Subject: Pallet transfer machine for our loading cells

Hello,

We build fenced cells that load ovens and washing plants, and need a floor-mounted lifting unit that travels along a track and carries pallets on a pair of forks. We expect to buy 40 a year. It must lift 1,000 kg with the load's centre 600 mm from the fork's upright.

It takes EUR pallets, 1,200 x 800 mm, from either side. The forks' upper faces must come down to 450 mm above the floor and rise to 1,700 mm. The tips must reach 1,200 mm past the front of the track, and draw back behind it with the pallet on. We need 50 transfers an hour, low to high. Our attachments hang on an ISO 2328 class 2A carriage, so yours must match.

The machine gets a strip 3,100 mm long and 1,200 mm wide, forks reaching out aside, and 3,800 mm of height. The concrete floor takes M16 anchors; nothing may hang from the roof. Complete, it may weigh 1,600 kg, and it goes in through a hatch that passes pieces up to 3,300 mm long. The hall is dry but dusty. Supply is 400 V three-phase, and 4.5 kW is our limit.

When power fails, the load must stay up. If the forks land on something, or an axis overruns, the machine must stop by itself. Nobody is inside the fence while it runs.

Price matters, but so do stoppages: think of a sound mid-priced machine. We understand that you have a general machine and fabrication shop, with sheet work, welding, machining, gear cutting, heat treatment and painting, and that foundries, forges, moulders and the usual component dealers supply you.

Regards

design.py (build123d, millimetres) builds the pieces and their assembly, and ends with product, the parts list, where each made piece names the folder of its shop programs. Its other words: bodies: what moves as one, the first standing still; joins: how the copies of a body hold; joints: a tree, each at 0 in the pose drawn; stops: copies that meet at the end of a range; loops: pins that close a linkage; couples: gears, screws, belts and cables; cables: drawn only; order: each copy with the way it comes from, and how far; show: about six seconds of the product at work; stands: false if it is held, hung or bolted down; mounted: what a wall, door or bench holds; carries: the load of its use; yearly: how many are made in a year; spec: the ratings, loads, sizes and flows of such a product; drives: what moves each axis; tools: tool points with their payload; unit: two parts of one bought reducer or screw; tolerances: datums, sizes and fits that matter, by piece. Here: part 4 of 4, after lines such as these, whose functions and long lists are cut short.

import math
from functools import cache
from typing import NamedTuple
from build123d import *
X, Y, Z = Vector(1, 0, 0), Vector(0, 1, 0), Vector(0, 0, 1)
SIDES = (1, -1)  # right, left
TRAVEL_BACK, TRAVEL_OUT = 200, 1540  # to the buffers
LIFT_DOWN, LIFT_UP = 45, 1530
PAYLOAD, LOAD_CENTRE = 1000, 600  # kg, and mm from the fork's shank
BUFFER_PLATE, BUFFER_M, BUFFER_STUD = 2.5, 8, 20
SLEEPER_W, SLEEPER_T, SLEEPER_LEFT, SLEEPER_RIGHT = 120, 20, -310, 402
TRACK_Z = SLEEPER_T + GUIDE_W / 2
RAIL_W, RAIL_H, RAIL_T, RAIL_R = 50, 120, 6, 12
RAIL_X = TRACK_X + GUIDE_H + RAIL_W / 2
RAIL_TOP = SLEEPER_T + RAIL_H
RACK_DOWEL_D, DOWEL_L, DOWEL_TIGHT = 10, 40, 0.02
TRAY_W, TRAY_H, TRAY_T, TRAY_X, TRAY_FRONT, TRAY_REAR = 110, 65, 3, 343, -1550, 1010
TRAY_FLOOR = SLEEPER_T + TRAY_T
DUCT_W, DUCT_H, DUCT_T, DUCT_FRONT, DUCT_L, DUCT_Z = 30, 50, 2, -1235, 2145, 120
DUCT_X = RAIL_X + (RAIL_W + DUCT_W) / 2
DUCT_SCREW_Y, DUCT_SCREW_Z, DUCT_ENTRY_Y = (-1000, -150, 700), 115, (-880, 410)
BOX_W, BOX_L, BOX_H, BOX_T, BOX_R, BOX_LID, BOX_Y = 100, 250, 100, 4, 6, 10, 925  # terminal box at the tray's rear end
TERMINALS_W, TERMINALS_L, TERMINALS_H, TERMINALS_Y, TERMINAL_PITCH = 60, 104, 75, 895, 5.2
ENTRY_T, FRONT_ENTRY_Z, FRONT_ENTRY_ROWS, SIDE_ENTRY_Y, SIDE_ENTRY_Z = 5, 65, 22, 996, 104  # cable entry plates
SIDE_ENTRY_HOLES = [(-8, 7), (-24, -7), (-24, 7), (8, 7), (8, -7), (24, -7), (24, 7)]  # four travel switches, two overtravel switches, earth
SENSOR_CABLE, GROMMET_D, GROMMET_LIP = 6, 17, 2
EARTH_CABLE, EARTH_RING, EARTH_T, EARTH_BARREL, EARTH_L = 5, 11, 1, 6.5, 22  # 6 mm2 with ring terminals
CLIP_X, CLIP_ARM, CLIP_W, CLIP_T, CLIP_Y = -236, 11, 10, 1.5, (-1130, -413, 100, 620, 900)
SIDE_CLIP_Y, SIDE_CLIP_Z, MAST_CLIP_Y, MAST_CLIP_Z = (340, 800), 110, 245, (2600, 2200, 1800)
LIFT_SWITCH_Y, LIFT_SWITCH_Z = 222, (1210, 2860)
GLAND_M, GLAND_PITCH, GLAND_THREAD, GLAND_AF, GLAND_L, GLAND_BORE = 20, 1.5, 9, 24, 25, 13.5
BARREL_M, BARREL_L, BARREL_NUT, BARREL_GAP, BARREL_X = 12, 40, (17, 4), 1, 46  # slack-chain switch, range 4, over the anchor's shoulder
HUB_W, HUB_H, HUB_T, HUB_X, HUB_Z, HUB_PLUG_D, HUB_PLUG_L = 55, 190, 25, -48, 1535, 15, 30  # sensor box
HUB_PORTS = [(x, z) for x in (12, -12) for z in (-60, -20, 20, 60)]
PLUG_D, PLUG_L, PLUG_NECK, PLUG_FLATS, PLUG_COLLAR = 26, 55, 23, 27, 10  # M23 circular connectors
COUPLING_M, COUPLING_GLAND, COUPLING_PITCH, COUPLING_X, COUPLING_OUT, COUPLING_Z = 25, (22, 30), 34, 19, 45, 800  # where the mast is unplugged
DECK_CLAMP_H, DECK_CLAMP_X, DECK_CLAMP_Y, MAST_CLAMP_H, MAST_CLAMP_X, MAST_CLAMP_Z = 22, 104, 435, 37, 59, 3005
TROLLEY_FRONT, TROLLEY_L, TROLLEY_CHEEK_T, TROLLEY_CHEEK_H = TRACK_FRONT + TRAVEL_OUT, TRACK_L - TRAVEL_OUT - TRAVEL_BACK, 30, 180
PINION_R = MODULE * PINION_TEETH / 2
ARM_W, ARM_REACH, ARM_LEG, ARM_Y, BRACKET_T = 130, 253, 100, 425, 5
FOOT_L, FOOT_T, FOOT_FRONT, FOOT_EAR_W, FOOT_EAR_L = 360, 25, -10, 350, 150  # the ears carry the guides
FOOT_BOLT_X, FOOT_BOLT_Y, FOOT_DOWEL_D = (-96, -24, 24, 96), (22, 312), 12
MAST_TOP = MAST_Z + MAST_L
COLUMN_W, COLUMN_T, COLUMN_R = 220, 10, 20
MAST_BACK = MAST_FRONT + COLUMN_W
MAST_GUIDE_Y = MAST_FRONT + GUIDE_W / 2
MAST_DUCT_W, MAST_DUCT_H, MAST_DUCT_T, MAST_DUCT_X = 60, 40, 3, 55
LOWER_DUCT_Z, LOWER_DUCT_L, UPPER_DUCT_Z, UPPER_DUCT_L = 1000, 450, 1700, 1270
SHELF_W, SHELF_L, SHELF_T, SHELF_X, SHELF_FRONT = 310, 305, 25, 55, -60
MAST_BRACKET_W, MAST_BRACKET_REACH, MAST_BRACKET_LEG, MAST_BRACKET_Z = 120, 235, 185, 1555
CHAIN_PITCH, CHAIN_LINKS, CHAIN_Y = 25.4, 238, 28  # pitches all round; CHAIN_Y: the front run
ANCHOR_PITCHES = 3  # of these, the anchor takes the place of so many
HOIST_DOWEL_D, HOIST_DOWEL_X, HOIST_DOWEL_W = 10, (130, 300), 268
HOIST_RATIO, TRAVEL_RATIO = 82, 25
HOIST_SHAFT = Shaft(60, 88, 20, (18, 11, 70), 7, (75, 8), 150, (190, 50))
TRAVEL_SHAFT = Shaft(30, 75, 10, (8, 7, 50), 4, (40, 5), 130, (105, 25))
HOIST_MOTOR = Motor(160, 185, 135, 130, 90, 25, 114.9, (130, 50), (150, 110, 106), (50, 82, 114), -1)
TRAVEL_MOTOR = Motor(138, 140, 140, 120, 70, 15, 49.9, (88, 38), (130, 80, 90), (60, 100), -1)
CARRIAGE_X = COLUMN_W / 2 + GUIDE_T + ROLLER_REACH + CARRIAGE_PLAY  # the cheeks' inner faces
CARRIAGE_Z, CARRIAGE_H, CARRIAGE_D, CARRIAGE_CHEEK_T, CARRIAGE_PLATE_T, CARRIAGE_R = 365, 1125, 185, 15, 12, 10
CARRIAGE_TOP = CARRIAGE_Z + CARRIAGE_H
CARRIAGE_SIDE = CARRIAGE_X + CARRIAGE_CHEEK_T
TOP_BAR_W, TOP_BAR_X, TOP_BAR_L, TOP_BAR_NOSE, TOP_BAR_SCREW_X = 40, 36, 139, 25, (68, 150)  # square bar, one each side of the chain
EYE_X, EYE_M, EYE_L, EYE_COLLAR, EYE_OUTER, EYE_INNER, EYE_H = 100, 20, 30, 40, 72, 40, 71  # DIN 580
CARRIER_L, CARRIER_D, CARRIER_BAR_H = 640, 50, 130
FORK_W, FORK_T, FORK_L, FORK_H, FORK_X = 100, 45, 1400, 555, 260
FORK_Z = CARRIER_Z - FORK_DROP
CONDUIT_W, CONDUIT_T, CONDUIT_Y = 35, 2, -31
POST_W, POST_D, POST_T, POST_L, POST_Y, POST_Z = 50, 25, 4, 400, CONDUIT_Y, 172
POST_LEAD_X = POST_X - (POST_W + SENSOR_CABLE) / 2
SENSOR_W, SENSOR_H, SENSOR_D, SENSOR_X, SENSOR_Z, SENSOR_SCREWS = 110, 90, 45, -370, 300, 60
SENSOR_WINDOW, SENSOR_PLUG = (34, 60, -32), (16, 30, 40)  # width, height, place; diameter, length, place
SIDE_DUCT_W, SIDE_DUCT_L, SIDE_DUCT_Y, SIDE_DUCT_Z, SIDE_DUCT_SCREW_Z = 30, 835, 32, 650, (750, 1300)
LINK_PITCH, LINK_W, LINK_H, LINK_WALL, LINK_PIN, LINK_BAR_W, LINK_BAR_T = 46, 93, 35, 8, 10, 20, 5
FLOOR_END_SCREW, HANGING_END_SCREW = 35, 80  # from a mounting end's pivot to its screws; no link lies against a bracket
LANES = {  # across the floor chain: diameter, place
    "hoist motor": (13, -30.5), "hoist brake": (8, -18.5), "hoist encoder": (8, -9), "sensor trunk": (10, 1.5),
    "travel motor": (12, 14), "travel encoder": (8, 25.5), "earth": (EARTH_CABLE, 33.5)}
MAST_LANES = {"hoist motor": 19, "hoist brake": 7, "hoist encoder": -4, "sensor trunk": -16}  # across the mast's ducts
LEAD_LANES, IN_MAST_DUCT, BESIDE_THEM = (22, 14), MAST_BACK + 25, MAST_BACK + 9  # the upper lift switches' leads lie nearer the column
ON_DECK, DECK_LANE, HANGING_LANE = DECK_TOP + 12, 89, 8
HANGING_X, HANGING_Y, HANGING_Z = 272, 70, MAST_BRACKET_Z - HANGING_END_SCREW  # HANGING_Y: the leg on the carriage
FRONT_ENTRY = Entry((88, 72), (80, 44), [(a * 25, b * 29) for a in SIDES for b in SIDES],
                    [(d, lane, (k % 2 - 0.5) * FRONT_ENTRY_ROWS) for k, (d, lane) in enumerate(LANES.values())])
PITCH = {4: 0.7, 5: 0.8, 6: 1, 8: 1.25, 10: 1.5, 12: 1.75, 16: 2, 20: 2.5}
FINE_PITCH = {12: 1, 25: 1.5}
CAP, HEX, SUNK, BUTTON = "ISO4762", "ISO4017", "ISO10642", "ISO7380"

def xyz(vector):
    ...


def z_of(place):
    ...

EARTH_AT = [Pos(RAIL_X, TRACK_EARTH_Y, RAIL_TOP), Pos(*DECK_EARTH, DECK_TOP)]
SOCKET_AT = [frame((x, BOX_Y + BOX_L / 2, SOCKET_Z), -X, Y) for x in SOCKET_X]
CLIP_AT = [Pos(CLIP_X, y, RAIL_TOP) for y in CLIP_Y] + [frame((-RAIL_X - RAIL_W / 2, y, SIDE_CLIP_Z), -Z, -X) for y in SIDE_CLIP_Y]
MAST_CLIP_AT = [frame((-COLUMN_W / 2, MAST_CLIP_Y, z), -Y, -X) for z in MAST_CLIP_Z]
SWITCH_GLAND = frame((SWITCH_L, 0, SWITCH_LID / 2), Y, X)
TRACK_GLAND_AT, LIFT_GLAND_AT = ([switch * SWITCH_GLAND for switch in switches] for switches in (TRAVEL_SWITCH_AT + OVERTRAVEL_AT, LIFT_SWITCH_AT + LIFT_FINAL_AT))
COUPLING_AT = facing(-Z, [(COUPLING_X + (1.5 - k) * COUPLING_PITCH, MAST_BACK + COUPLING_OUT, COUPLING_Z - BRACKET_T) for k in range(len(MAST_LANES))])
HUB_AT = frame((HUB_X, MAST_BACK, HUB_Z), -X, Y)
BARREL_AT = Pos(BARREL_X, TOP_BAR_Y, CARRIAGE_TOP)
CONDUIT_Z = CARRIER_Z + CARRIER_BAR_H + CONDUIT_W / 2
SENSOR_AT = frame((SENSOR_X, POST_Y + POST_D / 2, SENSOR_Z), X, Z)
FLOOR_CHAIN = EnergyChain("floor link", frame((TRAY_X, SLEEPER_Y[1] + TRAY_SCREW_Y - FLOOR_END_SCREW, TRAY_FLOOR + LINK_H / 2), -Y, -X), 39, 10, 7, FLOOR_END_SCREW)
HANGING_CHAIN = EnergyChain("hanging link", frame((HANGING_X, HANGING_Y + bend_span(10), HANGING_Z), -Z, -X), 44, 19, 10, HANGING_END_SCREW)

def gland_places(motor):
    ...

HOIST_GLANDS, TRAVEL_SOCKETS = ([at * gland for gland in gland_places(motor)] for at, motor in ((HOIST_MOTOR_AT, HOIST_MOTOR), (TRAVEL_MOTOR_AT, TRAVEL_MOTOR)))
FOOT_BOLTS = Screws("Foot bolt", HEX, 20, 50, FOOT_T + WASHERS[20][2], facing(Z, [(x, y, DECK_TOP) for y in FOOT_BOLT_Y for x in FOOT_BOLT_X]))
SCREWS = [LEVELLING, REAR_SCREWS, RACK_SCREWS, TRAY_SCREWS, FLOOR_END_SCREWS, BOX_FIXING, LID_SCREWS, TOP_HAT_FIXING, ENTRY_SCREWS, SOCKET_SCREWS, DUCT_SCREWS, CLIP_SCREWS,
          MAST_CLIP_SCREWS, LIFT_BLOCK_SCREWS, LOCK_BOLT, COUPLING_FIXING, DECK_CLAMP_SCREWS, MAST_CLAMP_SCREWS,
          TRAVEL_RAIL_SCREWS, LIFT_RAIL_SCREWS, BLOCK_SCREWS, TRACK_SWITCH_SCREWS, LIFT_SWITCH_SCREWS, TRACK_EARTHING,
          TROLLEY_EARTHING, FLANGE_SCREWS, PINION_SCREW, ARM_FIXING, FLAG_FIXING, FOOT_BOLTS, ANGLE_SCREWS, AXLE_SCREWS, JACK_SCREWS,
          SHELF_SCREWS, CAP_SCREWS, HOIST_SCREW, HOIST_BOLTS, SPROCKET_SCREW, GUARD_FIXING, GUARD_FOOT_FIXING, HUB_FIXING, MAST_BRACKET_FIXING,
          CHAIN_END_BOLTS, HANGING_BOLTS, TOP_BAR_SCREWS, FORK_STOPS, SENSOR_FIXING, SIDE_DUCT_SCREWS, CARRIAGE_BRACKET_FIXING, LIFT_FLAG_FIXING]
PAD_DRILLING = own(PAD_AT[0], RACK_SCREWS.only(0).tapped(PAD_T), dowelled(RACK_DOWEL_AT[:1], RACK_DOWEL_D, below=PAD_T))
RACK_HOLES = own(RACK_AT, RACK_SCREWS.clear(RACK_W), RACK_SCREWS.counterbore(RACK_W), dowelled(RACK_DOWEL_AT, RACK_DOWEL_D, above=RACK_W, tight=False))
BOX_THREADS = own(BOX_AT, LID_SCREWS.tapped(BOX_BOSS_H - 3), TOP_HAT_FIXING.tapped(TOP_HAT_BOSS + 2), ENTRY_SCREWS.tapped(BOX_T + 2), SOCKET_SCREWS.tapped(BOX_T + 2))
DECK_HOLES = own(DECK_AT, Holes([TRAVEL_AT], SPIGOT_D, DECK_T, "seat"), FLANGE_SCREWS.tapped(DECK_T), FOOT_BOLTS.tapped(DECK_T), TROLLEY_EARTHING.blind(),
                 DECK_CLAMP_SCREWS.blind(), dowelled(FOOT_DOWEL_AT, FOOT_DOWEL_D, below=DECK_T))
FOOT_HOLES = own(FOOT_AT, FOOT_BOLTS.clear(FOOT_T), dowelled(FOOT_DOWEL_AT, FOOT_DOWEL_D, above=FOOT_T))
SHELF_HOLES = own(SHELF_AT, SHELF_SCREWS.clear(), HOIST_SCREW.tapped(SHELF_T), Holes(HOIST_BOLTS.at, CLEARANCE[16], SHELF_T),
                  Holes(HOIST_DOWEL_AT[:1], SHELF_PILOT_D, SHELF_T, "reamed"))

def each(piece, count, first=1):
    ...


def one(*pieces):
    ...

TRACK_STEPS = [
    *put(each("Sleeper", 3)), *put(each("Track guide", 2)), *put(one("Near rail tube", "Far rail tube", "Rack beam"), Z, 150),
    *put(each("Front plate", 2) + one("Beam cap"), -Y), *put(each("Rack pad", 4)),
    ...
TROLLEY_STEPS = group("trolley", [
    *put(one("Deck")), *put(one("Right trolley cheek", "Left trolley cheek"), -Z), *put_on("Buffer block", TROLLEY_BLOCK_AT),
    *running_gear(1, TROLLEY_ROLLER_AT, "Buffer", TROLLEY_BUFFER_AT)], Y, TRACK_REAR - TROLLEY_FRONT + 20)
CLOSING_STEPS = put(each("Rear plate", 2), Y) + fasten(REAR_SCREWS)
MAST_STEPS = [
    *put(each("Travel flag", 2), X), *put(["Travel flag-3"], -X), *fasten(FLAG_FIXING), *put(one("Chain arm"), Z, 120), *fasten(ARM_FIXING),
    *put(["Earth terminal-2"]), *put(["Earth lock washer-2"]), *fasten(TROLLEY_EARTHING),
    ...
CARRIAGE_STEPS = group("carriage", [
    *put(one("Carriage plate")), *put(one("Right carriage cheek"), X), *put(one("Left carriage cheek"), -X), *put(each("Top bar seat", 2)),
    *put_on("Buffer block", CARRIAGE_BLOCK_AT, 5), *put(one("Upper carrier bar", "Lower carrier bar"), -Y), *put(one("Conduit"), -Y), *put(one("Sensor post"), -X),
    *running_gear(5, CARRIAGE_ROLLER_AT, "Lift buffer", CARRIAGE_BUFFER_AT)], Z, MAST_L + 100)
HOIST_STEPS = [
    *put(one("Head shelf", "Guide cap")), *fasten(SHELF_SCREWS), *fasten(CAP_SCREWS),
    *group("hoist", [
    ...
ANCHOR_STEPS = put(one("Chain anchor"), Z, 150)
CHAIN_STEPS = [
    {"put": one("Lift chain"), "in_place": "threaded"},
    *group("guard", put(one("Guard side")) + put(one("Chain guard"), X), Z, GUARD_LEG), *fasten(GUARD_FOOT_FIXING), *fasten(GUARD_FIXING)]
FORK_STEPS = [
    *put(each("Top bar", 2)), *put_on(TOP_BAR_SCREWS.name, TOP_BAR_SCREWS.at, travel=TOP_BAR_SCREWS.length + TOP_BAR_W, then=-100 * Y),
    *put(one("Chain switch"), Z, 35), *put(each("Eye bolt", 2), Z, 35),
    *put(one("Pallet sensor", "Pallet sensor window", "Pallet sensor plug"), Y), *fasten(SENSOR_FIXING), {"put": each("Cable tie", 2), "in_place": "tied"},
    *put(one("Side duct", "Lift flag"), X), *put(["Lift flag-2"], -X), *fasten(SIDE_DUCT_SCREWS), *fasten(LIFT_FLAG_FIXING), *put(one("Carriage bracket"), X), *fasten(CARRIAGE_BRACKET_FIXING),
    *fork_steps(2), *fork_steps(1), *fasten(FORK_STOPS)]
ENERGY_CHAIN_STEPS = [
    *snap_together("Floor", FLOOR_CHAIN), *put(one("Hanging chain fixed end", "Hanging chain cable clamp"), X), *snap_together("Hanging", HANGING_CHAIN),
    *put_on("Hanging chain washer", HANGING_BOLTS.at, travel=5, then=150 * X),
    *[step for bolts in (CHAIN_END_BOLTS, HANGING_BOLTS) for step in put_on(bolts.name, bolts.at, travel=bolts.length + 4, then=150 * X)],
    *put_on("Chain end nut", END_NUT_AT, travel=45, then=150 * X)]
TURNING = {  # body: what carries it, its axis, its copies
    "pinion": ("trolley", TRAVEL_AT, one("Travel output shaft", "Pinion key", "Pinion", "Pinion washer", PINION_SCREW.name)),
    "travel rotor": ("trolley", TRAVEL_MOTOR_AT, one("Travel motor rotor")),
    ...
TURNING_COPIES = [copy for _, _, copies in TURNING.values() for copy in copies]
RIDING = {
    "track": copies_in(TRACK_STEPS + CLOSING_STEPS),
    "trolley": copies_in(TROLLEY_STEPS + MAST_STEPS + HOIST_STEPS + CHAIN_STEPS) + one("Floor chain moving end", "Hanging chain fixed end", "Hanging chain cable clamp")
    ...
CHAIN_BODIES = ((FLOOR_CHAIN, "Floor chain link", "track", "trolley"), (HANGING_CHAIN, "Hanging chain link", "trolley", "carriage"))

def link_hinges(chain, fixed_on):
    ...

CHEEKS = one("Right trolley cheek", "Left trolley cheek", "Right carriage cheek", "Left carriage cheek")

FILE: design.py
# MAG fillets with a throat of 0.5 x the thinner wall, made in jigs before paint. The long seams are stitched from the middle outward;
# the track guides are welded against a gauge, and track and mast are then straightened to 0.3 mm a metre.
WELDS = [
    *[(sleeper, rail) for sleeper in each("Sleeper", 3) for rail in each("Track guide", 2) + one("Near rail tube", "Far rail tube", "Rack beam")],
    ("Track guide-1", "Near rail tube-1"), ("Track guide-2", "Far rail tube-1"), ("Beam cap-1", "Rack beam-1"),
    ("Front plate-1", "Track guide-1"), ("Front plate-2", "Track guide-2"), ("Front plate-1", "Near rail tube-1"), ("Front plate-2", "Far rail tube-1"),
    *[(pad, "Rack beam-1") for pad in each("Rack pad", 4)],
    ("Right trolley cheek-1", "Deck-1"), ("Left trolley cheek-1", "Deck-1"),
    *[(block, cheek) for k, cheek in enumerate(CHEEKS) for block in each("Buffer block", 2, 2 * k + 1)],
    *[(piece, "Foot plate-1") for piece in one("Column") + each("Mast guide", 2) + each("Gusset", 2)],
    *[(piece, "Column-1") for piece in each("Mast guide", 2) + each("Gusset", 2) + each("Tension lug", 2) + one("Head bar", "Lower mast duct", "Upper mast duct")],
    *[(piece, cheek) for piece in one("Carriage plate", "Upper carrier bar", "Lower carrier bar") for cheek in one("Right carriage cheek", "Left carriage cheek")],
    *[(piece, "Carriage plate-1") for piece in each("Top bar seat", 2) + one("Upper carrier bar", "Lower carrier bar")],
    *zip(each("Top bar seat", 2), CHEEKS[2:]), ("Locking lug-1", "Mast guide-2"),
    *[(stub, cheek) for k, cheek in enumerate(CHEEKS) for stub in each("Roller stub", 2, 2 * k + 1)],
    ("Chain guard-1", "Guard side-1"), ("Conduit-1", "Lower carrier bar-1"), ("Sensor post-1", "Lower carrier bar-1"),
]


# ================================================================ Cables
def route(body, corners, d):
    """Way points along straight runs, with bends of a little over three diameters' radius."""
    points = [Vector(corner) for corner in corners]
    ways = [(b - a).normalized() for a, b in zip(points, points[1:])]
    through = [(points[0], ways[0])]
    for corner, into, out in zip(points[1:], ways, ways[1:]):
        if into.get_angle(out) < 0.1:
            through.append((corner, out))
            continue
        lead = 3.3 * d * math.tan(math.radians(into.get_angle(out)) / 2)
        through += [(corner - into * lead, into), (corner + out * lead, out)]
    return [[body, xyz(point), xyz(way)] for point, way in through + [(points[-1], ways[-1])]]


def through_links(chain, x):
    middles = [Plane(place * Pos(LINK_PITCH / 2, 0)) for place in chain.places()[:-1]]
    return [[f"{chain.name} {k}", xyz(Vector(x, at.origin.Y, at.origin.Z)), xyz(at.x_dir)] for k, at in enumerate(middles, 1)]


def mouth(gland, out=0):
    """Inside a gland, or a point `out` past its cap."""
    return (gland * Pos(0, 0, GLAND_L + out if out else -GLAND_THREAD)).position


def cable(d, *parts, finish="#b9bbbd plastic"):
    return {"d": d, "finish": finish, "through": [point for part in parts for point in part]}


CHAIN_LOW, CHAIN_HIGH = FLOOR_CHAIN.start.position, FLOOR_CHAIN.places()[-1].position
TERMINALS_FRONT, TERMINALS_REAR = (TERMINALS_Y - s * TERMINALS_L / 2 for s in SIDES)
PALE_CABLE, EARTH_COLOUR = "#d9d9d6 plastic", "#7fae2c plastic"


def plug_end(socket, out=0):
    return (socket * Pos(0, 0, PLUG_COLLAR + PLUG_L + out)).position


def through_floor_chain(name, onward, **words):
    """From the terminals along the tray and through the floor chain; `onward` gives the corners after it, for its place across it."""
    d, lane, high = FRONT_ENTRY.holes[list(LANES).index(name)]
    x, z, floor = TRAY_X + lane, FRONT_ENTRY_Z + high, TRAY_FLOOR + d / 2 + 0.5
    in_tray = [(x, TERMINALS_FRONT, z), (x, TERMINALS_FRONT - 100, z), (x, TERMINALS_FRONT - 260, floor), (x, CHAIN_LOW.Y + 200, floor), (x, CHAIN_LOW.Y + 110, CHAIN_LOW.Z)]
    return cable(d, route("track", [*in_tray, (x, CHAIN_LOW.Y + FLOOR_END_SCREW, CHAIN_LOW.Z)], d),
                 through_links(FLOOR_CHAIN, x), route("trolley", [(x, CHAIN_HIGH.Y + FLOOR_END_SCREW, CHAIN_HIGH.Z), *onward(x)], d), **words)


def behind_arm(name, x, deck_x):
    y = ARM_Y + ARM_W + LANES[name][1]
    return [(x, y, CHAIN_HIGH.Z), (deck_x, y, ON_DECK)]


def to_coupling(name):
    """Round behind the arm, forward through the clamp on the deck, and up to its plug."""
    socket, deck_x = COUPLING_AT[list(MAST_LANES).index(name)], DECK_LANE - LANES[name][1]
    return through_floor_chain(name, lambda x: [*behind_arm(name, x, deck_x), (deck_x, FOOT_FRONT + FOOT_L + 25, ON_DECK), plug_end(socket, 80), plug_end(socket)])


def to_travel_motor(name, socket):
    bend = plug_end(socket, 3.5 * LANES[name][0])
    return through_floor_chain(name, lambda x: [*behind_arm(name, x, bend.X), bend, plug_end(socket)])


def up_the_mast(name, top, onward):
    """From its coupling up the ducts to the height `top`."""
    d, x, start = LANES[name][0], MAST_DUCT_X + MAST_LANES[name], COUPLING_AT[list(MAST_LANES).index(name)].position + COUPLING_GLAND[1] * Z
    return cable(d, route("trolley", [start, start + 25 * Z, (x, IN_MAST_DUCT, LOWER_DUCT_Z - 30), (x, IN_MAST_DUCT, top), *onward], d))


def to_hoist(name, along_shelf, gland):
    end, z = mouth(gland), MAST_TOP + along_shelf
    return up_the_mast(name, z, [(SHELF_X + SHELF_W / 2, SHELF_FRONT + SHELF_L + 20, z), (end.X + 5, SHELF_FRONT + SHELF_L + 10, z), mouth(gland, 30), end])


def to_sensor_box():
    end = HUB_AT.position + Vector(0, HUB_T / 2, HUB_H / 2 + 15)
    return up_the_mast("sensor trunk", end.Z + 40, [end + 40 * Z, end])


def inner_wiring(socket):
    """The bundle of cores from a connector's contacts to the terminals."""
    contacts = (socket * Pos(0, 0, -2 * BOX_T)).position
    return cable(12, route("track", [contacts, (contacts.X, TERMINALS_REAR, contacts.Z)], 12), finish="black plastic")


def side_entry(k, x):
    """A point at x, in line with hole k of the side entry plate."""
    return Vector(x, SIDE_ENTRY_Y + SIDE_ENTRY_HOLES[k][0], SIDE_ENTRY_Z + SIDE_ENTRY_HOLES[k][1])


def track_lead(k, corners, d=SENSOR_CABLE, finish=PALE_CABLE):
    """In through the side entry plate, and forward to the terminals."""
    turn = side_entry(k, TRAY_X + SIDE_ENTRY_HOLES[k][0] * 0.75)
    return cable(d, route("track", [*corners, turn, (turn.X, TERMINALS_REAR, turn.Z)], d), finish=finish)


def through_track_duct(k, x, z, to_duct):
    """A travel switch's lead, at x and z from the duct's middle."""
    return track_lead(k, [mouth(TRACK_GLAND_AT[k]), *to_duct(TRACK_GLAND_AT[k]), (DUCT_X + x, DUCT_FRONT + DUCT_L + 10, DUCT_Z + z), side_entry(k, DUCT_X + x)])


def down_grommet(y, z):
    """From a gland across, and down through a hole in the duct's top."""
    return lambda gland: [(RAIL_X - 4, y, mouth(gland).Z), (DUCT_X, y, mouth(gland).Z), (DUCT_X, y, DUCT_Z + z)]


def in_clips(clips, way):
    """A straight run through each clip."""
    return [(clip * Pos(0, 0, SENSOR_CABLE / 2 + CLIP_T)).position + way * along for clip in clips for along in (-45, 45)]


def under_the_rails(k, held):
    """An overtravel switch's lead: along the far rail where it is `held`, down, and across the floor."""
    gland, rise = TRACK_GLAND_AT[k], side_entry(k, DUCT_X - 4)
    return track_lead(k, [mouth(gland), mouth(gland, 35), *held, (-DUCT_X, rise.Y, held[-1].Z), (-DUCT_X, rise.Y, SLEEPER_T / 2), (rise.X, rise.Y, SLEEPER_T / 2), rise])


def earth_leads():
    """From earth terminals of their own to a screw on the track, and to one on the trolley."""
    track, deck = ((at * Pos(EARTH_L, 0, EARTH_BARREL / 2)).position for at in EARTH_AT)
    return [track_lead(6, [track, track + 11 * X, side_entry(6, TRAY_X - TRAY_W / 2 - 9)], EARTH_CABLE, EARTH_COLOUR),
            through_floor_chain("earth", lambda x: [(x, deck.Y, CHAIN_HIGH.Z), deck], finish=EARTH_COLOUR)]


def port(k, out=0):
    return (HUB_AT * Pos(*HUB_PORTS[k], HUB_T + HUB_PLUG_L + out)).position


def mast_lead(k, corners):
    return cable(SENSOR_CABLE, route("trolley", [*corners, port(k, 30), port(k)], SENSOR_CABLE))


def lift_lead(k, gland, y, top, corners):
    """From a lift switch up the side of the column to the height `top`; one whose gland points down turns back first."""
    start, x = mouth(gland, 50), COLUMN_W / 2 + 12
    up = [start, (x, y, start.Z), (x, y, top)] if z_of(gland).Z < 0 else [(start.X, start.Y, top)]
    return mast_lead(k, [mouth(gland), *up, *corners])


def lower_lift_lead(k, gland, top):
    return lift_lead(k, gland, MAST_BACK - 15, top, [(COLUMN_W / 2, port(k, 30).Y, top + 8), (port(k).X, port(k, 30).Y, top + 16)])


def upper_lift_lead(k, gland, lane, above, below, out_x):
    """From `above` the clamp down the duct, and `below` its end across in front of the hoist's cables."""
    x, top, z = MAST_DUCT_X + lane, MAST_CLAMP_Z + above, UPPER_DUCT_Z - below
    return lift_lead(k, gland, MAST_BACK - 25, top, [(COLUMN_W / 2 + 12, BESIDE_THEM + 13, top), (x, BESIDE_THEM, top), (x, BESIDE_THEM, z), (out_x, BESIDE_THEM, z), (out_x, port(k, 30).Y, HUB_Z + 80)])


def final_limit_lead(k, gland, clips=()):
    """Along the left of the column to the height of its port, and round the corner."""
    x, z = mouth(gland).X, port(k).Z
    return mast_lead(k, [mouth(gland), *([mouth(gland, 35)] if clips else []), *in_clips(clips, -Z), (x, mouth(gland).Y, z), (x, port(k, 30).Y, z)])


def through_hanging_chain(k, side, rise, onward):
    """From port k over the mast bracket and through the hanging chain, up to `rise` above the carriage's top, and on over the carriage."""
    x, top, end = HANGING_X + side * HANGING_LANE, HANGING_CHAIN.start.position, HANGING_CHAIN.places()[-1].position
    over = MAST_BRACKET_Z + MAST_BRACKET_W / 2 + 28 + side * 6
    return cable(SENSOR_CABLE, route("trolley", [port(k), (port(k).X, top.Y, port(k).Z), (port(k).X, top.Y, over), (x, top.Y, over), (x, top.Y, top.Z + HANGING_END_SCREW)], SENSOR_CABLE),
                 through_links(HANGING_CHAIN, x), route("carriage", [(x, end.Y, end.Z + HANGING_END_SCREW), (x, end.Y, CARRIAGE_TOP + rise), *onward(CARRIAGE_TOP + rise)], SENSOR_CABLE))


def to_pallet_sensor(z):
    duct_x, loop_x = CARRIAGE_SIDE + SIDE_DUCT_W / 2, CARRIER_L / 2 + 22
    plug = (SENSOR_AT * Pos(SENSOR_PLUG[2], SENSOR_D / 2, -SENSOR_H / 2 - SENSOR_PLUG[1])).position
    return [(duct_x, SIDE_DUCT_Y, z), (duct_x, SIDE_DUCT_Y, CONDUIT_Z), (loop_x, SIDE_DUCT_Y, CONDUIT_Z), (loop_x, CONDUIT_Y, CONDUIT_Z), (POST_LEAD_X, POST_Y, CONDUIT_Z),
            (POST_LEAD_X, POST_Y, POST_Z - 20), (plug.X, plug.Y, POST_Z - 20), plug]


def to_chain_switch(z):
    end, y, lying = BARREL_AT.position + Z * (BARREL_L + BARREL_GAP - TOP_BAR_NOSE), CARRIAGE_PLATE_T / 3, CARRIAGE_TOP + SENSOR_CABLE / 2 + 1
    return [(CARRIAGE_SIDE + 40, y, z), (CARRIAGE_X, y, lying), (EYE_X + 10, y, lying), (end.X + 18, y, end.Z + 30), end + 30 * Z, end]


REAR_GLAND, OVER_THE_EDGE = mouth(TRACK_GLAND_AT[3], 60), (-RAIL_X - RAIL_W / 2 - 5, (CLIP_Y[2] + SIDE_CLIP_Y[0]) / 2, RAIL_TOP + 5)
CABLES = [
    *[to_coupling(name) for name in MAST_LANES],
    to_hoist("hoist motor", 8, HOIST_GLANDS[2]), to_hoist("hoist brake", 20, HOIST_GLANDS[1]), to_hoist("hoist encoder", 29, HOIST_GLANDS[0]), to_sensor_box(),
    to_travel_motor("travel encoder", TRAVEL_SOCKETS[0]), to_travel_motor("travel motor", TRAVEL_SOCKETS[1]),
    *[inner_wiring(socket) for socket in SOCKET_AT],
    through_track_duct(0, -8, 8, lambda gland: [mouth(gland, 50), (DUCT_X - 8, mouth(gland, 50).Y, DUCT_Z + 8)]),
    through_track_duct(1, 0, -18, down_grommet(DUCT_ENTRY_Y[0], -18)),
    through_track_duct(2, 0, -8, down_grommet(DUCT_ENTRY_Y[1], -8)),
    track_lead(3, [mouth(TRACK_GLAND_AT[3]), REAR_GLAND, (DUCT_X - 4, side_entry(3, 0).Y, REAR_GLAND.Z - 20), side_entry(3, DUCT_X - 4)]),
    under_the_rails(4, [*in_clips(CLIP_AT[:3], Y), OVER_THE_EDGE, *in_clips(CLIP_AT[5:], Y)]), under_the_rails(5, in_clips(CLIP_AT[3:5], Y)),
    lower_lift_lead(0, LIFT_GLAND_AT[0], LIFT_SWITCH_Z[0] + 195), lower_lift_lead(4, LIFT_GLAND_AT[1], LIFT_SWITCH_Z[0] + 208),
    upper_lift_lead(5, LIFT_GLAND_AT[2], LEAD_LANES[0], 40, 50, 12), upper_lift_lead(6, LIFT_GLAND_AT[3], LEAD_LANES[1], 63, 38, 0),
    final_limit_lead(1, LIFT_GLAND_AT[4]), final_limit_lead(2, LIFT_GLAND_AT[5], MAST_CLIP_AT),
    through_hanging_chain(7, -1, 20, to_pallet_sensor), through_hanging_chain(3, 1, 40, to_chain_switch),
    *earth_leads(),
]


# ================================================================ The work cycle
STROKE = 2 * LINK_PITCH  # an axis moves so far while its energy chain rolls on by one link


def pose(travel, lift):
    moves = {"travel": travel, "lift": lift}
    for chain, moved in ((FLOOR_CHAIN, travel), (HANGING_CHAIN, -lift)):
        turns = [now - drawn for now, drawn in zip(chain.angles(moved), chain.angles())]
        crown = chain.straight + round(moved / STROKE) + chain.bent // 2
        moves.update({f"{chain.name} {k}": round(turn, 3) for k, turn in enumerate(turns[:-3], 1) if k != crown})
    return moves


def work_cycle():
    show, travel, lift = [], 0, 0
    for out, up, seconds in ((15, 0, 0.06), (15, 1, 0.3), (-1, 1, 0.06), (-1, 16, 0.06), (15, 16, 0.06), (15, 15, 0.3), (0, 15, 0.06), (0, 0, 0.06)):
        while (travel, lift) != (out, up):
            travel, lift = travel + (out > travel) - (out < travel), lift + (up > lift) - (up < lift)
            show.append({"move": pose(travel * STROKE, lift * STROKE), "seconds": seconds, "steady": True})
    return show


# ================================================================ Product
S355, S235, C45, ALUMINIUM = "structural steel S355", "mild steel S235", "steel C45", "aluminium 6063-T6"
WHITE, YELLOW, BLACK, PALE = "#f1f1ef paint", "#efcf1d paint", "#2b2321 paint", "#d4d5d8 paint"
MADE = {
    (S355, WHITE): ["Sleeper", "Track guide", "Near rail tube", "Far rail tube", "Front plate", "Rear plate", "Rack beam", "Beam cap", "Rack pad"],
    (S355, YELLOW): ["Deck", "Right trolley cheek", "Left trolley cheek", "Buffer block", "Foot plate", "Column", "Mast guide", "Gusset", "Head bar", "Tension lug", "Locking lug",
                     "Lower mast duct", "Upper mast duct", "Idler bracket", "Head shelf", "Guide cap", "Carriage plate", "Right carriage cheek", "Left carriage cheek",
                     "Top bar", "Top bar seat", "Upper carrier bar", "Lower carrier bar", "Conduit", "Sensor post"],
    (S355, BLACK): ["Chain guard"],
    ("alloy steel 42CrMo4", YELLOW): ["Chain anchor"],
    (C45, WHITE): ["Rack"],
    (C45, "blackened steel"): ["Pinion", "Drive sprocket", "Idler sprocket", "Idler axle"],
    (S235, "blackened steel"): ["Pinion washer", "Sprocket washer", "Idler spacer"],
    (S235, "zinc steel"): ["Coupling bracket", "Chain arm"],
    (S235, YELLOW): ["Travel flag", "Lift flag"],
    (S235, BLACK): ["Guard side"],
    (S235, PALE): ["Mast bracket", "Carriage bracket"],
    ("galvanised steel DX51D", "zinc steel"): ["Tray"],
    (ALUMINIUM, "aluminium"): ["Track duct", "Side duct"],
    (ALUMINIUM, "#232323 anodised"): ["Switch rail", "Switch block"],
}
PIECES = {name: {"folder": name.lower().replace(" ", "_"), "material": material, "finish": finish} for (material, finish), names in MADE.items() for name in names}
for guide in ("Track guide", "Mast guide"):
    PIECES[guide]["inside"] = "#37332f paint"


def bought(name, material, finish, grams, **more):
    return {"bought": name, "material": material, "finish": finish, "grams": grams, **more}


def thread(place, d, pitch, depth, male=False):
    return {"male": male, "d": d, "pitch": pitch, "from": xyz(place.position), "to": xyz((place * Pos(0, 0, -depth)).position)}

def gearmotor_pieces(name, unit, shaft, motor, grams):
    parts = (("gearbox", "cast iron", WHITE), ("output shaft", "steel", "bright steel"), ("motor stator", "aluminium", WHITE), ("motor rotor", "steel", "steel"),
             ("brake", "steel", "blackened steel"), ("encoder", "aluminium", "aluminium"), ("fan cowl", "steel", WHITE))
    pieces = {f"{name} {part}": bought(unit, material, finish, mass) for (part, material, finish), mass in zip(parts, grams)}
    pieces[f"{name} output shaft"]["threads"] = [thread(Pos(0, 0, shaft.length), shaft.screw, PITCH[shaft.screw], 2.5 * shaft.screw)]
    pieces[f"{name} motor stator"]["threads"] = [thread(gland, GLAND_M, GLAND_PITCH, 2 * GLAND_THREAD) for gland in gland_places(motor)]
    return pieces


ROLLER_UNIT, BUFFER_UNIT = "combined bearing 4.458, 88.4 mm, sealed, weld-in stub, side roller set by an eccentric", "polyurethane buffer 30 x 30, 90 Shore A, with an M8 stud"
LIFT_BUFFER_UNIT = "polyurethane buffer 40 x 50, 90 Shore A, with an M8 stud"
FORK_UNIT = "forged fork 100 x 45 x 1400, ISO 2328 class 2A, tempered and proof-tested to ISO 2330, 1250 kg at 600 mm, with hooks and sprung latch"
BOX_UNIT = "aluminium terminal box 250 x 100 x 110, IP66, with sealed and earthed lid"
# Like shells with unlike inserts, so that no plug fits its neighbour's socket
MOTOR_PLUG_UNIT = "M23 circular connector, keyed and shielded, one each of 8 poles (630 V 20 A) and 12 poles: M20 socket and plug"
MAST_PLUG_UNIT = "M23 circular connector, keyed and shielded, one each of 6 poles (630 V 20 A), 9, 12 and 17 poles: M25 bulkhead coupling with cable gland and plug"
BUFFER_THREADS = [thread(Pos(), BUFFER_M, PITCH[BUFFER_M], BUFFER_STUD, male=True)]
SENSOR_UNIT = "optical distance sensor 24 V 2 W with M12 plug"
SWITCH_THREADS = [thread(SWITCH_GLAND, GLAND_M, GLAND_PITCH, GLAND_THREAD + 2)]
GLAND_THREADS = [thread(Pos(), GLAND_M, GLAND_PITCH, GLAND_THREAD, male=True)]
PIECES.update({
    **{screws.name: {"bought": f"{screws.standard} M{screws.m}x{screws.length}"} for screws in SCREWS},
    FOOT_BOLTS.name: {"bought": f"{HEX} M20x{FOOT_BOLTS.length}", "finish": YELLOW},
    "Foot washer": {"bought": "ISO7089 M20", "finish": YELLOW},
    "Idler bracket washer": {"bought": "ISO7089 M10"},
    "Switch rail washer": {"bought": "ISO7089 M6"},
    "Hanging chain washer": {"bought": "ISO7089 M6"},
    "Hoist washer": {"bought": "ISO7089 M16"},
    "Hoist nut": {"bought": "ISO7040 M16"},
    "Jack screw lock nut": {"bought": "ISO4032 M8"},
    "Hoist dowel": {"bought": f"ISO2338 {HOIST_DOWEL_D}x{DOWEL_L}"},
    "Chain end nut": {"bought": "ISO4032 M6"},
    "Rack dowel": {"bought": f"ISO2338 {RACK_DOWEL_D}x{DOWEL_L}"},
    "Foot dowel": {"bought": f"ISO2338 {FOOT_DOWEL_D}x{DOWEL_L}"},
    "Idler bearing inner ring": {"bought": "BEARING 6205"},
    "Idler bearing outer ring": {"bought": "BEARING 6205"},
    "Pinion key": bought("feather key to DIN 6885, round ends, 8 x 7 x 50", C45, "bright steel", 21),
    "Sprocket key": bought("feather key to DIN 6885, round ends, 18 x 11 x 70", C45, "bright steel", 103),
    "Eye bolt": bought("eye bolt DIN580 M20, 1200 kg, steel C15E", "steel", YELLOW, 419, threads=[thread(Pos(), EYE_M, PITCH[EYE_M], EYE_L, male=True)]),
    "Roller stub": bought(ROLLER_UNIT, S355, "steel", 900),
    "Roller": bought(ROLLER_UNIT, "bearing steel", "steel", 770),
    "Buffer stud": bought(BUFFER_UNIT, "steel", "zinc steel", 18, threads=BUFFER_THREADS),
    "Lift buffer stud": bought(LIFT_BUFFER_UNIT, "steel", "zinc steel", 32, threads=BUFFER_THREADS),
    "Lift buffer": bought(LIFT_BUFFER_UNIT, "TPU", "black rubber", 72),
    **{part: bought(FORK_UNIT, "alloy steel 42CrMo4", BLACK, grams) for part, grams in (("Fork", 56000), ("Upper hook", 1300), ("Lower hook", 870))},
    "Fork latch": bought(FORK_UNIT, "steel", "zinc steel", 190),
    "Buffer": bought(BUFFER_UNIT, "TPU", "black rubber", 23),
    "Lift chain": bought(f"roller chain 16B-2, duplex, {CHAIN_LINKS - ANCHOR_PITCHES} pitches with a rivet link at the upper end and a connecting link at the lower, 106 kN", "steel", "blackened steel", 32000),
    "Earth terminal": bought("ring terminal for 6 mm2 and M6, tinned", "copper", "nickel", 3),
    "Earth lock washer": bought("spring lock washer M6, DIN 127 B, 6.1 x 11.8 x 1.6", "zinc steel", "zinc steel", 0.9),
    **gearmotor_pieces("Hoist", f"helical gearbox {HOIST_RATIO}:1 with 2.2 kW 230/400 V motor, 32 N m brake and multiturn encoder", HOIST_SHAFT, HOIST_MOTOR, (44000, 16000, 17000, 6900, 4200, 400, 1000)),
    **gearmotor_pieces("Travel", f"helical gearbox {TRAVEL_RATIO}:1 with 0.55 kW 400 V motor, 5 N m brake and multiturn encoder", TRAVEL_SHAFT, TRAVEL_MOTOR, (10500, 3100, 7000, 3000, 1500, 400, 700)),
    **{f"{name} chain {part}": bought(f"energy chain 93 x 35, pitch 46, bend radius {radius}", "PA6-GF30", "#2b2321 plastic", 55)
       for name, radius in (("Floor", 100), ("Hanging", 145)) for part in ("fixed end", "link", "moving end", "cable clamp")},
    "Travel switch": bought("inductive switch 40 x 40 x 118, 24 V, range 20 mm", "PBT-GF30", "#35b8bd plastic", 230, threads=SWITCH_THREADS),
    "Overtravel switch": bought("inductive safety switch 40 x 40 x 118, 24 V, two channels, range 20 mm", "PBT-GF30", "#2d3352 plastic", 230, threads=SWITCH_THREADS),
    "Lift switch": bought("inductive limit switch 40 x 40 x 118, 24 V, range 20 mm", "PBT-GF30", "#3a3638 plastic", 230, threads=SWITCH_THREADS),
    "Chain switch": bought("inductive safety switch M12 x 1, 24 V, two channels, range 4 mm, with lock nut", "brass", "nickel", 35,
                           threads=[thread(Pos(), BARREL_M, FINE_PITCH[BARREL_M], TOP_BAR_NOSE - BARREL_GAP, male=True)]),
    "Track gland": bought("cable gland M20 x 1.5, nylon, light grey", "PA6", "#e4e4e4 plastic", 9, threads=GLAND_THREADS),
    "Lift switch gland": bought("cable gland M20 x 1.5, nylon, black", "PA6", "#3a3638 plastic", 9, threads=GLAND_THREADS),
    "Motor gland": bought("EMC cable gland M20 x 1.5, brass", "brass", "nickel", 40, threads=GLAND_THREADS),
    "Sensor box": bought("M12 sensor distribution box 24 V, eight ports, two signals each, with plugs", "PBT-GF30", "#3a3638 plastic", 400),
    "Motor socket": bought(MOTOR_PLUG_UNIT, "brass", "nickel", 60, threads=GLAND_THREADS),
    "Motor plug": bought(MOTOR_PLUG_UNIT, "brass", "nickel", 100),
    "Mast socket": bought(MAST_PLUG_UNIT, "brass", "nickel", 110, threads=[thread(Pos(), COUPLING_M, FINE_PITCH[COUPLING_M], GLAND_THREAD, male=True)]),
    "Mast plug": bought(MAST_PLUG_UNIT, "brass", "nickel", 100),
    "Terminal box": bought(BOX_UNIT, "aluminium", "#b4b6b8 paint", 880, threads=[thread(at, holes.d, PITCH[holes.d], holes.depth) for holes in BOX_THREADS for at in holes.at]),
    "Terminal box lid": bought(BOX_UNIT, "aluminium", "#b4b6b8 paint", 310),
    "Terminal strip": bought("terminal strip on a 35 mm rail, 500 V 24 A: four earth terminals for 6 mm2, four screen clamps, sixteen multi-deck terminals", "PA6 V0", "#8d9094 plastic", 380),
    "Front cable entry plate": bought("cable entry plate for seven cables to 13 mm, IP65, with grommets and strain relief", "PA6-GF30 V0", "#8d9094 plastic", 40),
    "Side cable entry plate": bought("cable entry plate for seven cables to 6 mm, IP65, with grommets and strain relief", "PA6-GF30 V0", "#8d9094 plastic", 20),
    "Deck cable clamp": bought("cable clamp block for four cables", "PP", "black plastic", 22),
    "Mast cable clamp": bought("cable clamp block for five cables", "PP", "black plastic", 40),
    "Pallet sensor": bought(SENSOR_UNIT, "zinc", "#c8232c paint", 420),
    "Pallet sensor window": bought(SENSOR_UNIT, "glass", "#401418 plastic", 15),
    "Pallet sensor plug": bought(SENSOR_UNIT, "PA6", "#d9d9d6 plastic", 15),
    "Power connector": bought("heavy-duty connector size 6B, keyed, 10 poles and earth, 500 V 16 A", "aluminium", "#b4b6b8 paint", 190),
    "Signal connector": bought("heavy-duty connector size 6B, keyed, 55 poles and earth, 250 V 10 A", "aluminium", "#b4b6b8 paint", 190),
    "Grommet": bought("cable grommet for a 12 mm hole in a 2 mm wall", "rubber", "black rubber", 1),
    "Cable clip": bought("screw-on cable clip for 6 mm, nylon", "PA6", "black plastic", 1),
    "Cable tie": bought("cable tie 200 x 4.8, nylon", "PA6", "black plastic", 1, flexible=True),
})

product = {
    "name": "Linear travelling fork lifting unit",
    "yearly": 40,
    "pieces": PIECES,
    "bodies": {
        **{body: [copy for copy in copies if copy not in TURNING_COPIES] for body, copies in RIDING.items()},
        **{body: copies for body, (_, _, copies) in TURNING.items()},
        **{f"{chain.name} {k}": [f"{piece}-{k}"] for chain, piece, _, _ in CHAIN_BODIES for k in range(1, chain.links + 1)},
    },
    "joins": [
        *[[a, b, "weld"] for a, b in WELDS],
        *[[tie, "Sensor post-1", "tie"] for tie in each("Cable tie", 2)],
        *[[f"Rack dowel-{k}", f"Rack pad-{k}", "press"] for k in range(1, 5)],
        *[[dowel, "Hoist gearbox-1", "press"] for dowel in each("Hoist dowel", 2)],
        *[[dowel, piece, "press"] for dowel in each("Foot dowel", 2) for piece in one("Deck", "Foot plate")],
        *[[f"Idler bearing {ring} ring-{k}", seat, "press"] for k in (1, 2) for ring, seat in (("inner", "Idler axle-1"), ("outer", "Idler sprocket-1"))],
    ],
    "joints": [
        {"name": "travel", "type": "slide", "on": "track", "moves": "trolley", "at": [0, TROLLEY_FRONT + TROLLEY_L / 2, TRACK_Z], "axis": [0, -1, 0], "range": [-TRAVEL_BACK, TRAVEL_OUT]},
        {"name": "lift", "type": "slide", "on": "trolley", "moves": "carriage", "at": [0, MAST_GUIDE_Y, CARRIAGE_Z + CARRIAGE_H / 2], "axis": [0, 0, 1], "range": [-LIFT_DOWN, LIFT_UP]},
        *[{"name": body, "type": "hinge", "on": on, "moves": body, "at": xyz(axis.position), "axis": xyz(z_of(axis))} for body, (on, axis, _) in TURNING.items()],
        *[hinge for chain, _, fixed_on, _ in CHAIN_BODIES for hinge in link_hinges(chain, fixed_on)],
    ],
    "loops": [{"between": [f"{chain.name} {chain.links}", moving], "at": xyz(chain.places()[-1].position), "axis": [1, 0, 0]} for chain, _, _, moving in CHAIN_BODIES],
    "stops": [
        {"joint": "travel", "at": TRAVEL_OUT, "between": ["Buffer-1", "Front plate-1"]},
        {"joint": "travel", "at": -TRAVEL_BACK, "between": ["Buffer-2", "Rear plate-1"]},
        {"joint": "lift", "at": -LIFT_DOWN, "between": ["Lift buffer-1", "Foot plate-1"]},
        {"joint": "lift", "at": LIFT_UP, "between": ["Lift buffer-2", "Head shelf-1"]},
    ],
    "couples": [
        {"follows": "pinion", "drive": "travel", "ratio": math.degrees(1 / PINION_R), "between": ["Pinion-1", "Rack-1"]},
        {"follows": "travel rotor", "drive": "pinion", "ratio": TRAVEL_RATIO, "between": ["Travel motor rotor-1", "Travel output shaft-1"], "unit": True},
        {"follows": "sprocket", "drive": "lift", "between": ["Chain anchor-1", "Drive sprocket-1"], "belt": "Lift chain-1"},
        {"follows": "idler", "drive": "sprocket", "between": ["Idler sprocket-1", "Drive sprocket-1"], "belt": "Lift chain-1"},
        {"follows": "hoist rotor", "drive": "sprocket", "ratio": HOIST_RATIO, "between": ["Hoist motor rotor-1", "Hoist output shaft-1"], "unit": True},
        *[{"follows": f"roller {k}", "drive": axis, "between": [f"Roller-{k}", guide], "friction": True}
          for k, (axis, guide) in enumerate([(axis, f"{guide}-{side}") for axis, guide in (("travel", "Track guide"), ("lift", "Mast guide")) for side in (1, 1, 2, 2)], 1)],
    ],
    "drives": [
        # 3.75 N m x 25 x 0.95 on a pitch radius of 50, at 1,400 rpm; loaded, 400 N go to rolling and the rest gives 0.65 m/s2
        {"joint": "travel", "by": ["Travel motor stator-1", "Travel motor rotor-1"], "rated": 1750, "peak": 3200, "speed": 290, "brake": True},
        # 14.6 N m x 82 x 0.94 on a pitch radius of 69, at 2,280 rpm (in delta, full torque to 87 Hz); carriage and load weigh 12.6 kN, 10 N m at the brake
        {"joint": "lift", "by": ["Hoist motor stator-1", "Hoist motor rotor-1"], "rated": 16000, "peak": 25000, "speed": 200, "brake": True},
    ],
    "tools": [{"on": "Fork-1", "at": [0, -CARRIER_D - FORK_T - LOAD_CENTRE, FORK_Z + FORK_T], "payload_kg": PAYLOAD}],  # both forks share it
    "carries": [{"on": each("Fork", 2), "newtons": 9.81 * PAYLOAD}],
    # The control cabinet stands apart, and its cables end at the two connectors on the terminal box. Every machine cable starts at the terminals in that box,
    # where the screens are clamped, and is gripped by an entry plate. The mast's four cables part at the M23 couplings. The cabinet holds:
    #   400 V three-phase, from the isolator and a 16 A breaker, for both inverters, which also guard their motors against overload
    #     hoist inverter 4 kW, 9.5 A, 14 A peak, with braking resistor -> power connector -> 4 x 2.5 shielded (13 mm) -> coupling -> hoist motor (8.5 A); it trips at 1.25 x the rated load
    #     travel inverter 0.75 kW, 2.4 A, 4 A peak -> power connector -> 4 x 1.5 + 2 x 1 shielded (12 mm) -> plug -> travel motor (1.5 A)
    #     earth -> the power connector's earth contact -> one 4 mm2 core -> earth terminals, with a clamp each for both motors, the lid,
    #       a 6 mm2 lead to the track's earth screw, and one through the floor chain to the trolley's
    #   24 V DC, 5 A, from a fused power supply, for brakes, encoders and sensors; the terminals share it out
    #     hoist brake 1.7 A: brake contactor -> power connector -> 2 x 1.5 (8 mm) -> coupling; travel brake 0.9 A: brake contactor -> the pair in the travel motor's cable
    #     hoist and travel encoders, four wires and 0.1 A each: the inverters' encoder inputs <- signal connector <- one shielded cable each (8 mm), with coupling or plug
    #     four travel switches: controller inputs <- signal connector <- one 6 mm lead each, three of them through the track duct
    #     four lift switches, pallet sensor: controller inputs <- signal connector <- trunk (16 x 0.34, 10 mm) <- coupling <- sensor box <- one 6 mm lead each
    #     two overtravel switches on the far rail: two-channel safety inputs <- signal connector <- terminals <- one 6 mm lead each
    #     two overtravel switches on the mast, and the slack-chain switch: two-channel safety inputs <- signal connector <- trunk <- coupling <- sensor box <- one 6 mm lead each
    #     29 of the signal connector's poles are used: 2 supply, 8 encoders, 9 sensors, and 10 for the five safety switches, each on an input of its own.
    #   M23 poles: hoist motor 6, hoist brake 9, hoist encoder 12, trunk 17 (13 used); travel motor with its brake 8, travel encoder 12.
    #   The flags trip travel at 1,330 (slow), 1,450 (stop) and 1,470 (final) out, and at 10 out, 110 back and 130 back;
    #   they trip lift at 1,375, 1,495 and 1,510 up, and at 110 up, 10 down and 25 down. The final limits have flags of their own.
    #   The stop button, the cell's gate, the four final limits and the slack-chain switch open the safety relay, which takes the torque off both inverters and drops both brakes.
    #   Chain, rack and forks are open, and there is no fall catch: the unit works in a fenced cell. Before the chain is tensioned, the empty carriage is raised 750 and locked by its bolt.
    "cables": CABLES,
    "order": TRACK_STEPS + TROLLEY_STEPS + CLOSING_STEPS + MAST_STEPS + CARRIAGE_STEPS + HOIST_STEPS + ANCHOR_STEPS + CHAIN_STEPS + FORK_STEPS + ENERGY_CHAIN_STEPS,
    "show": work_cycle(),
    "tolerances": {
        **{piece: {"general": "ISO 2768-mK", "features": [{"at": xyz((mouth_at * Pos(0, 0, -holes.depth / 2)).position), "size": "H7"} for mouth_at in holes.at]}
           for piece, holes in (("Deck", DECK_HOLES[-1]), ("Foot plate", FOOT_HOLES[-1]), ("Rack pad", PAD_DRILLING[-1]), ("Rack", RACK_HOLES[-1]), ("Head shelf", SHELF_HOLES[-1]))},
        "together": [["Deck", "Foot plate"], ["Rack pad", "Rack"]],  # mast and rack are aligned first, and then reamed and pinned
    },
    "stands": False,
    "mounted": each("Sleeper", 3),  # levelled, grouted and held by nine M16 anchors, which belong to the floor
    "spec": {"grams": 1400000, "volts": 400, "watts": 4500},
}
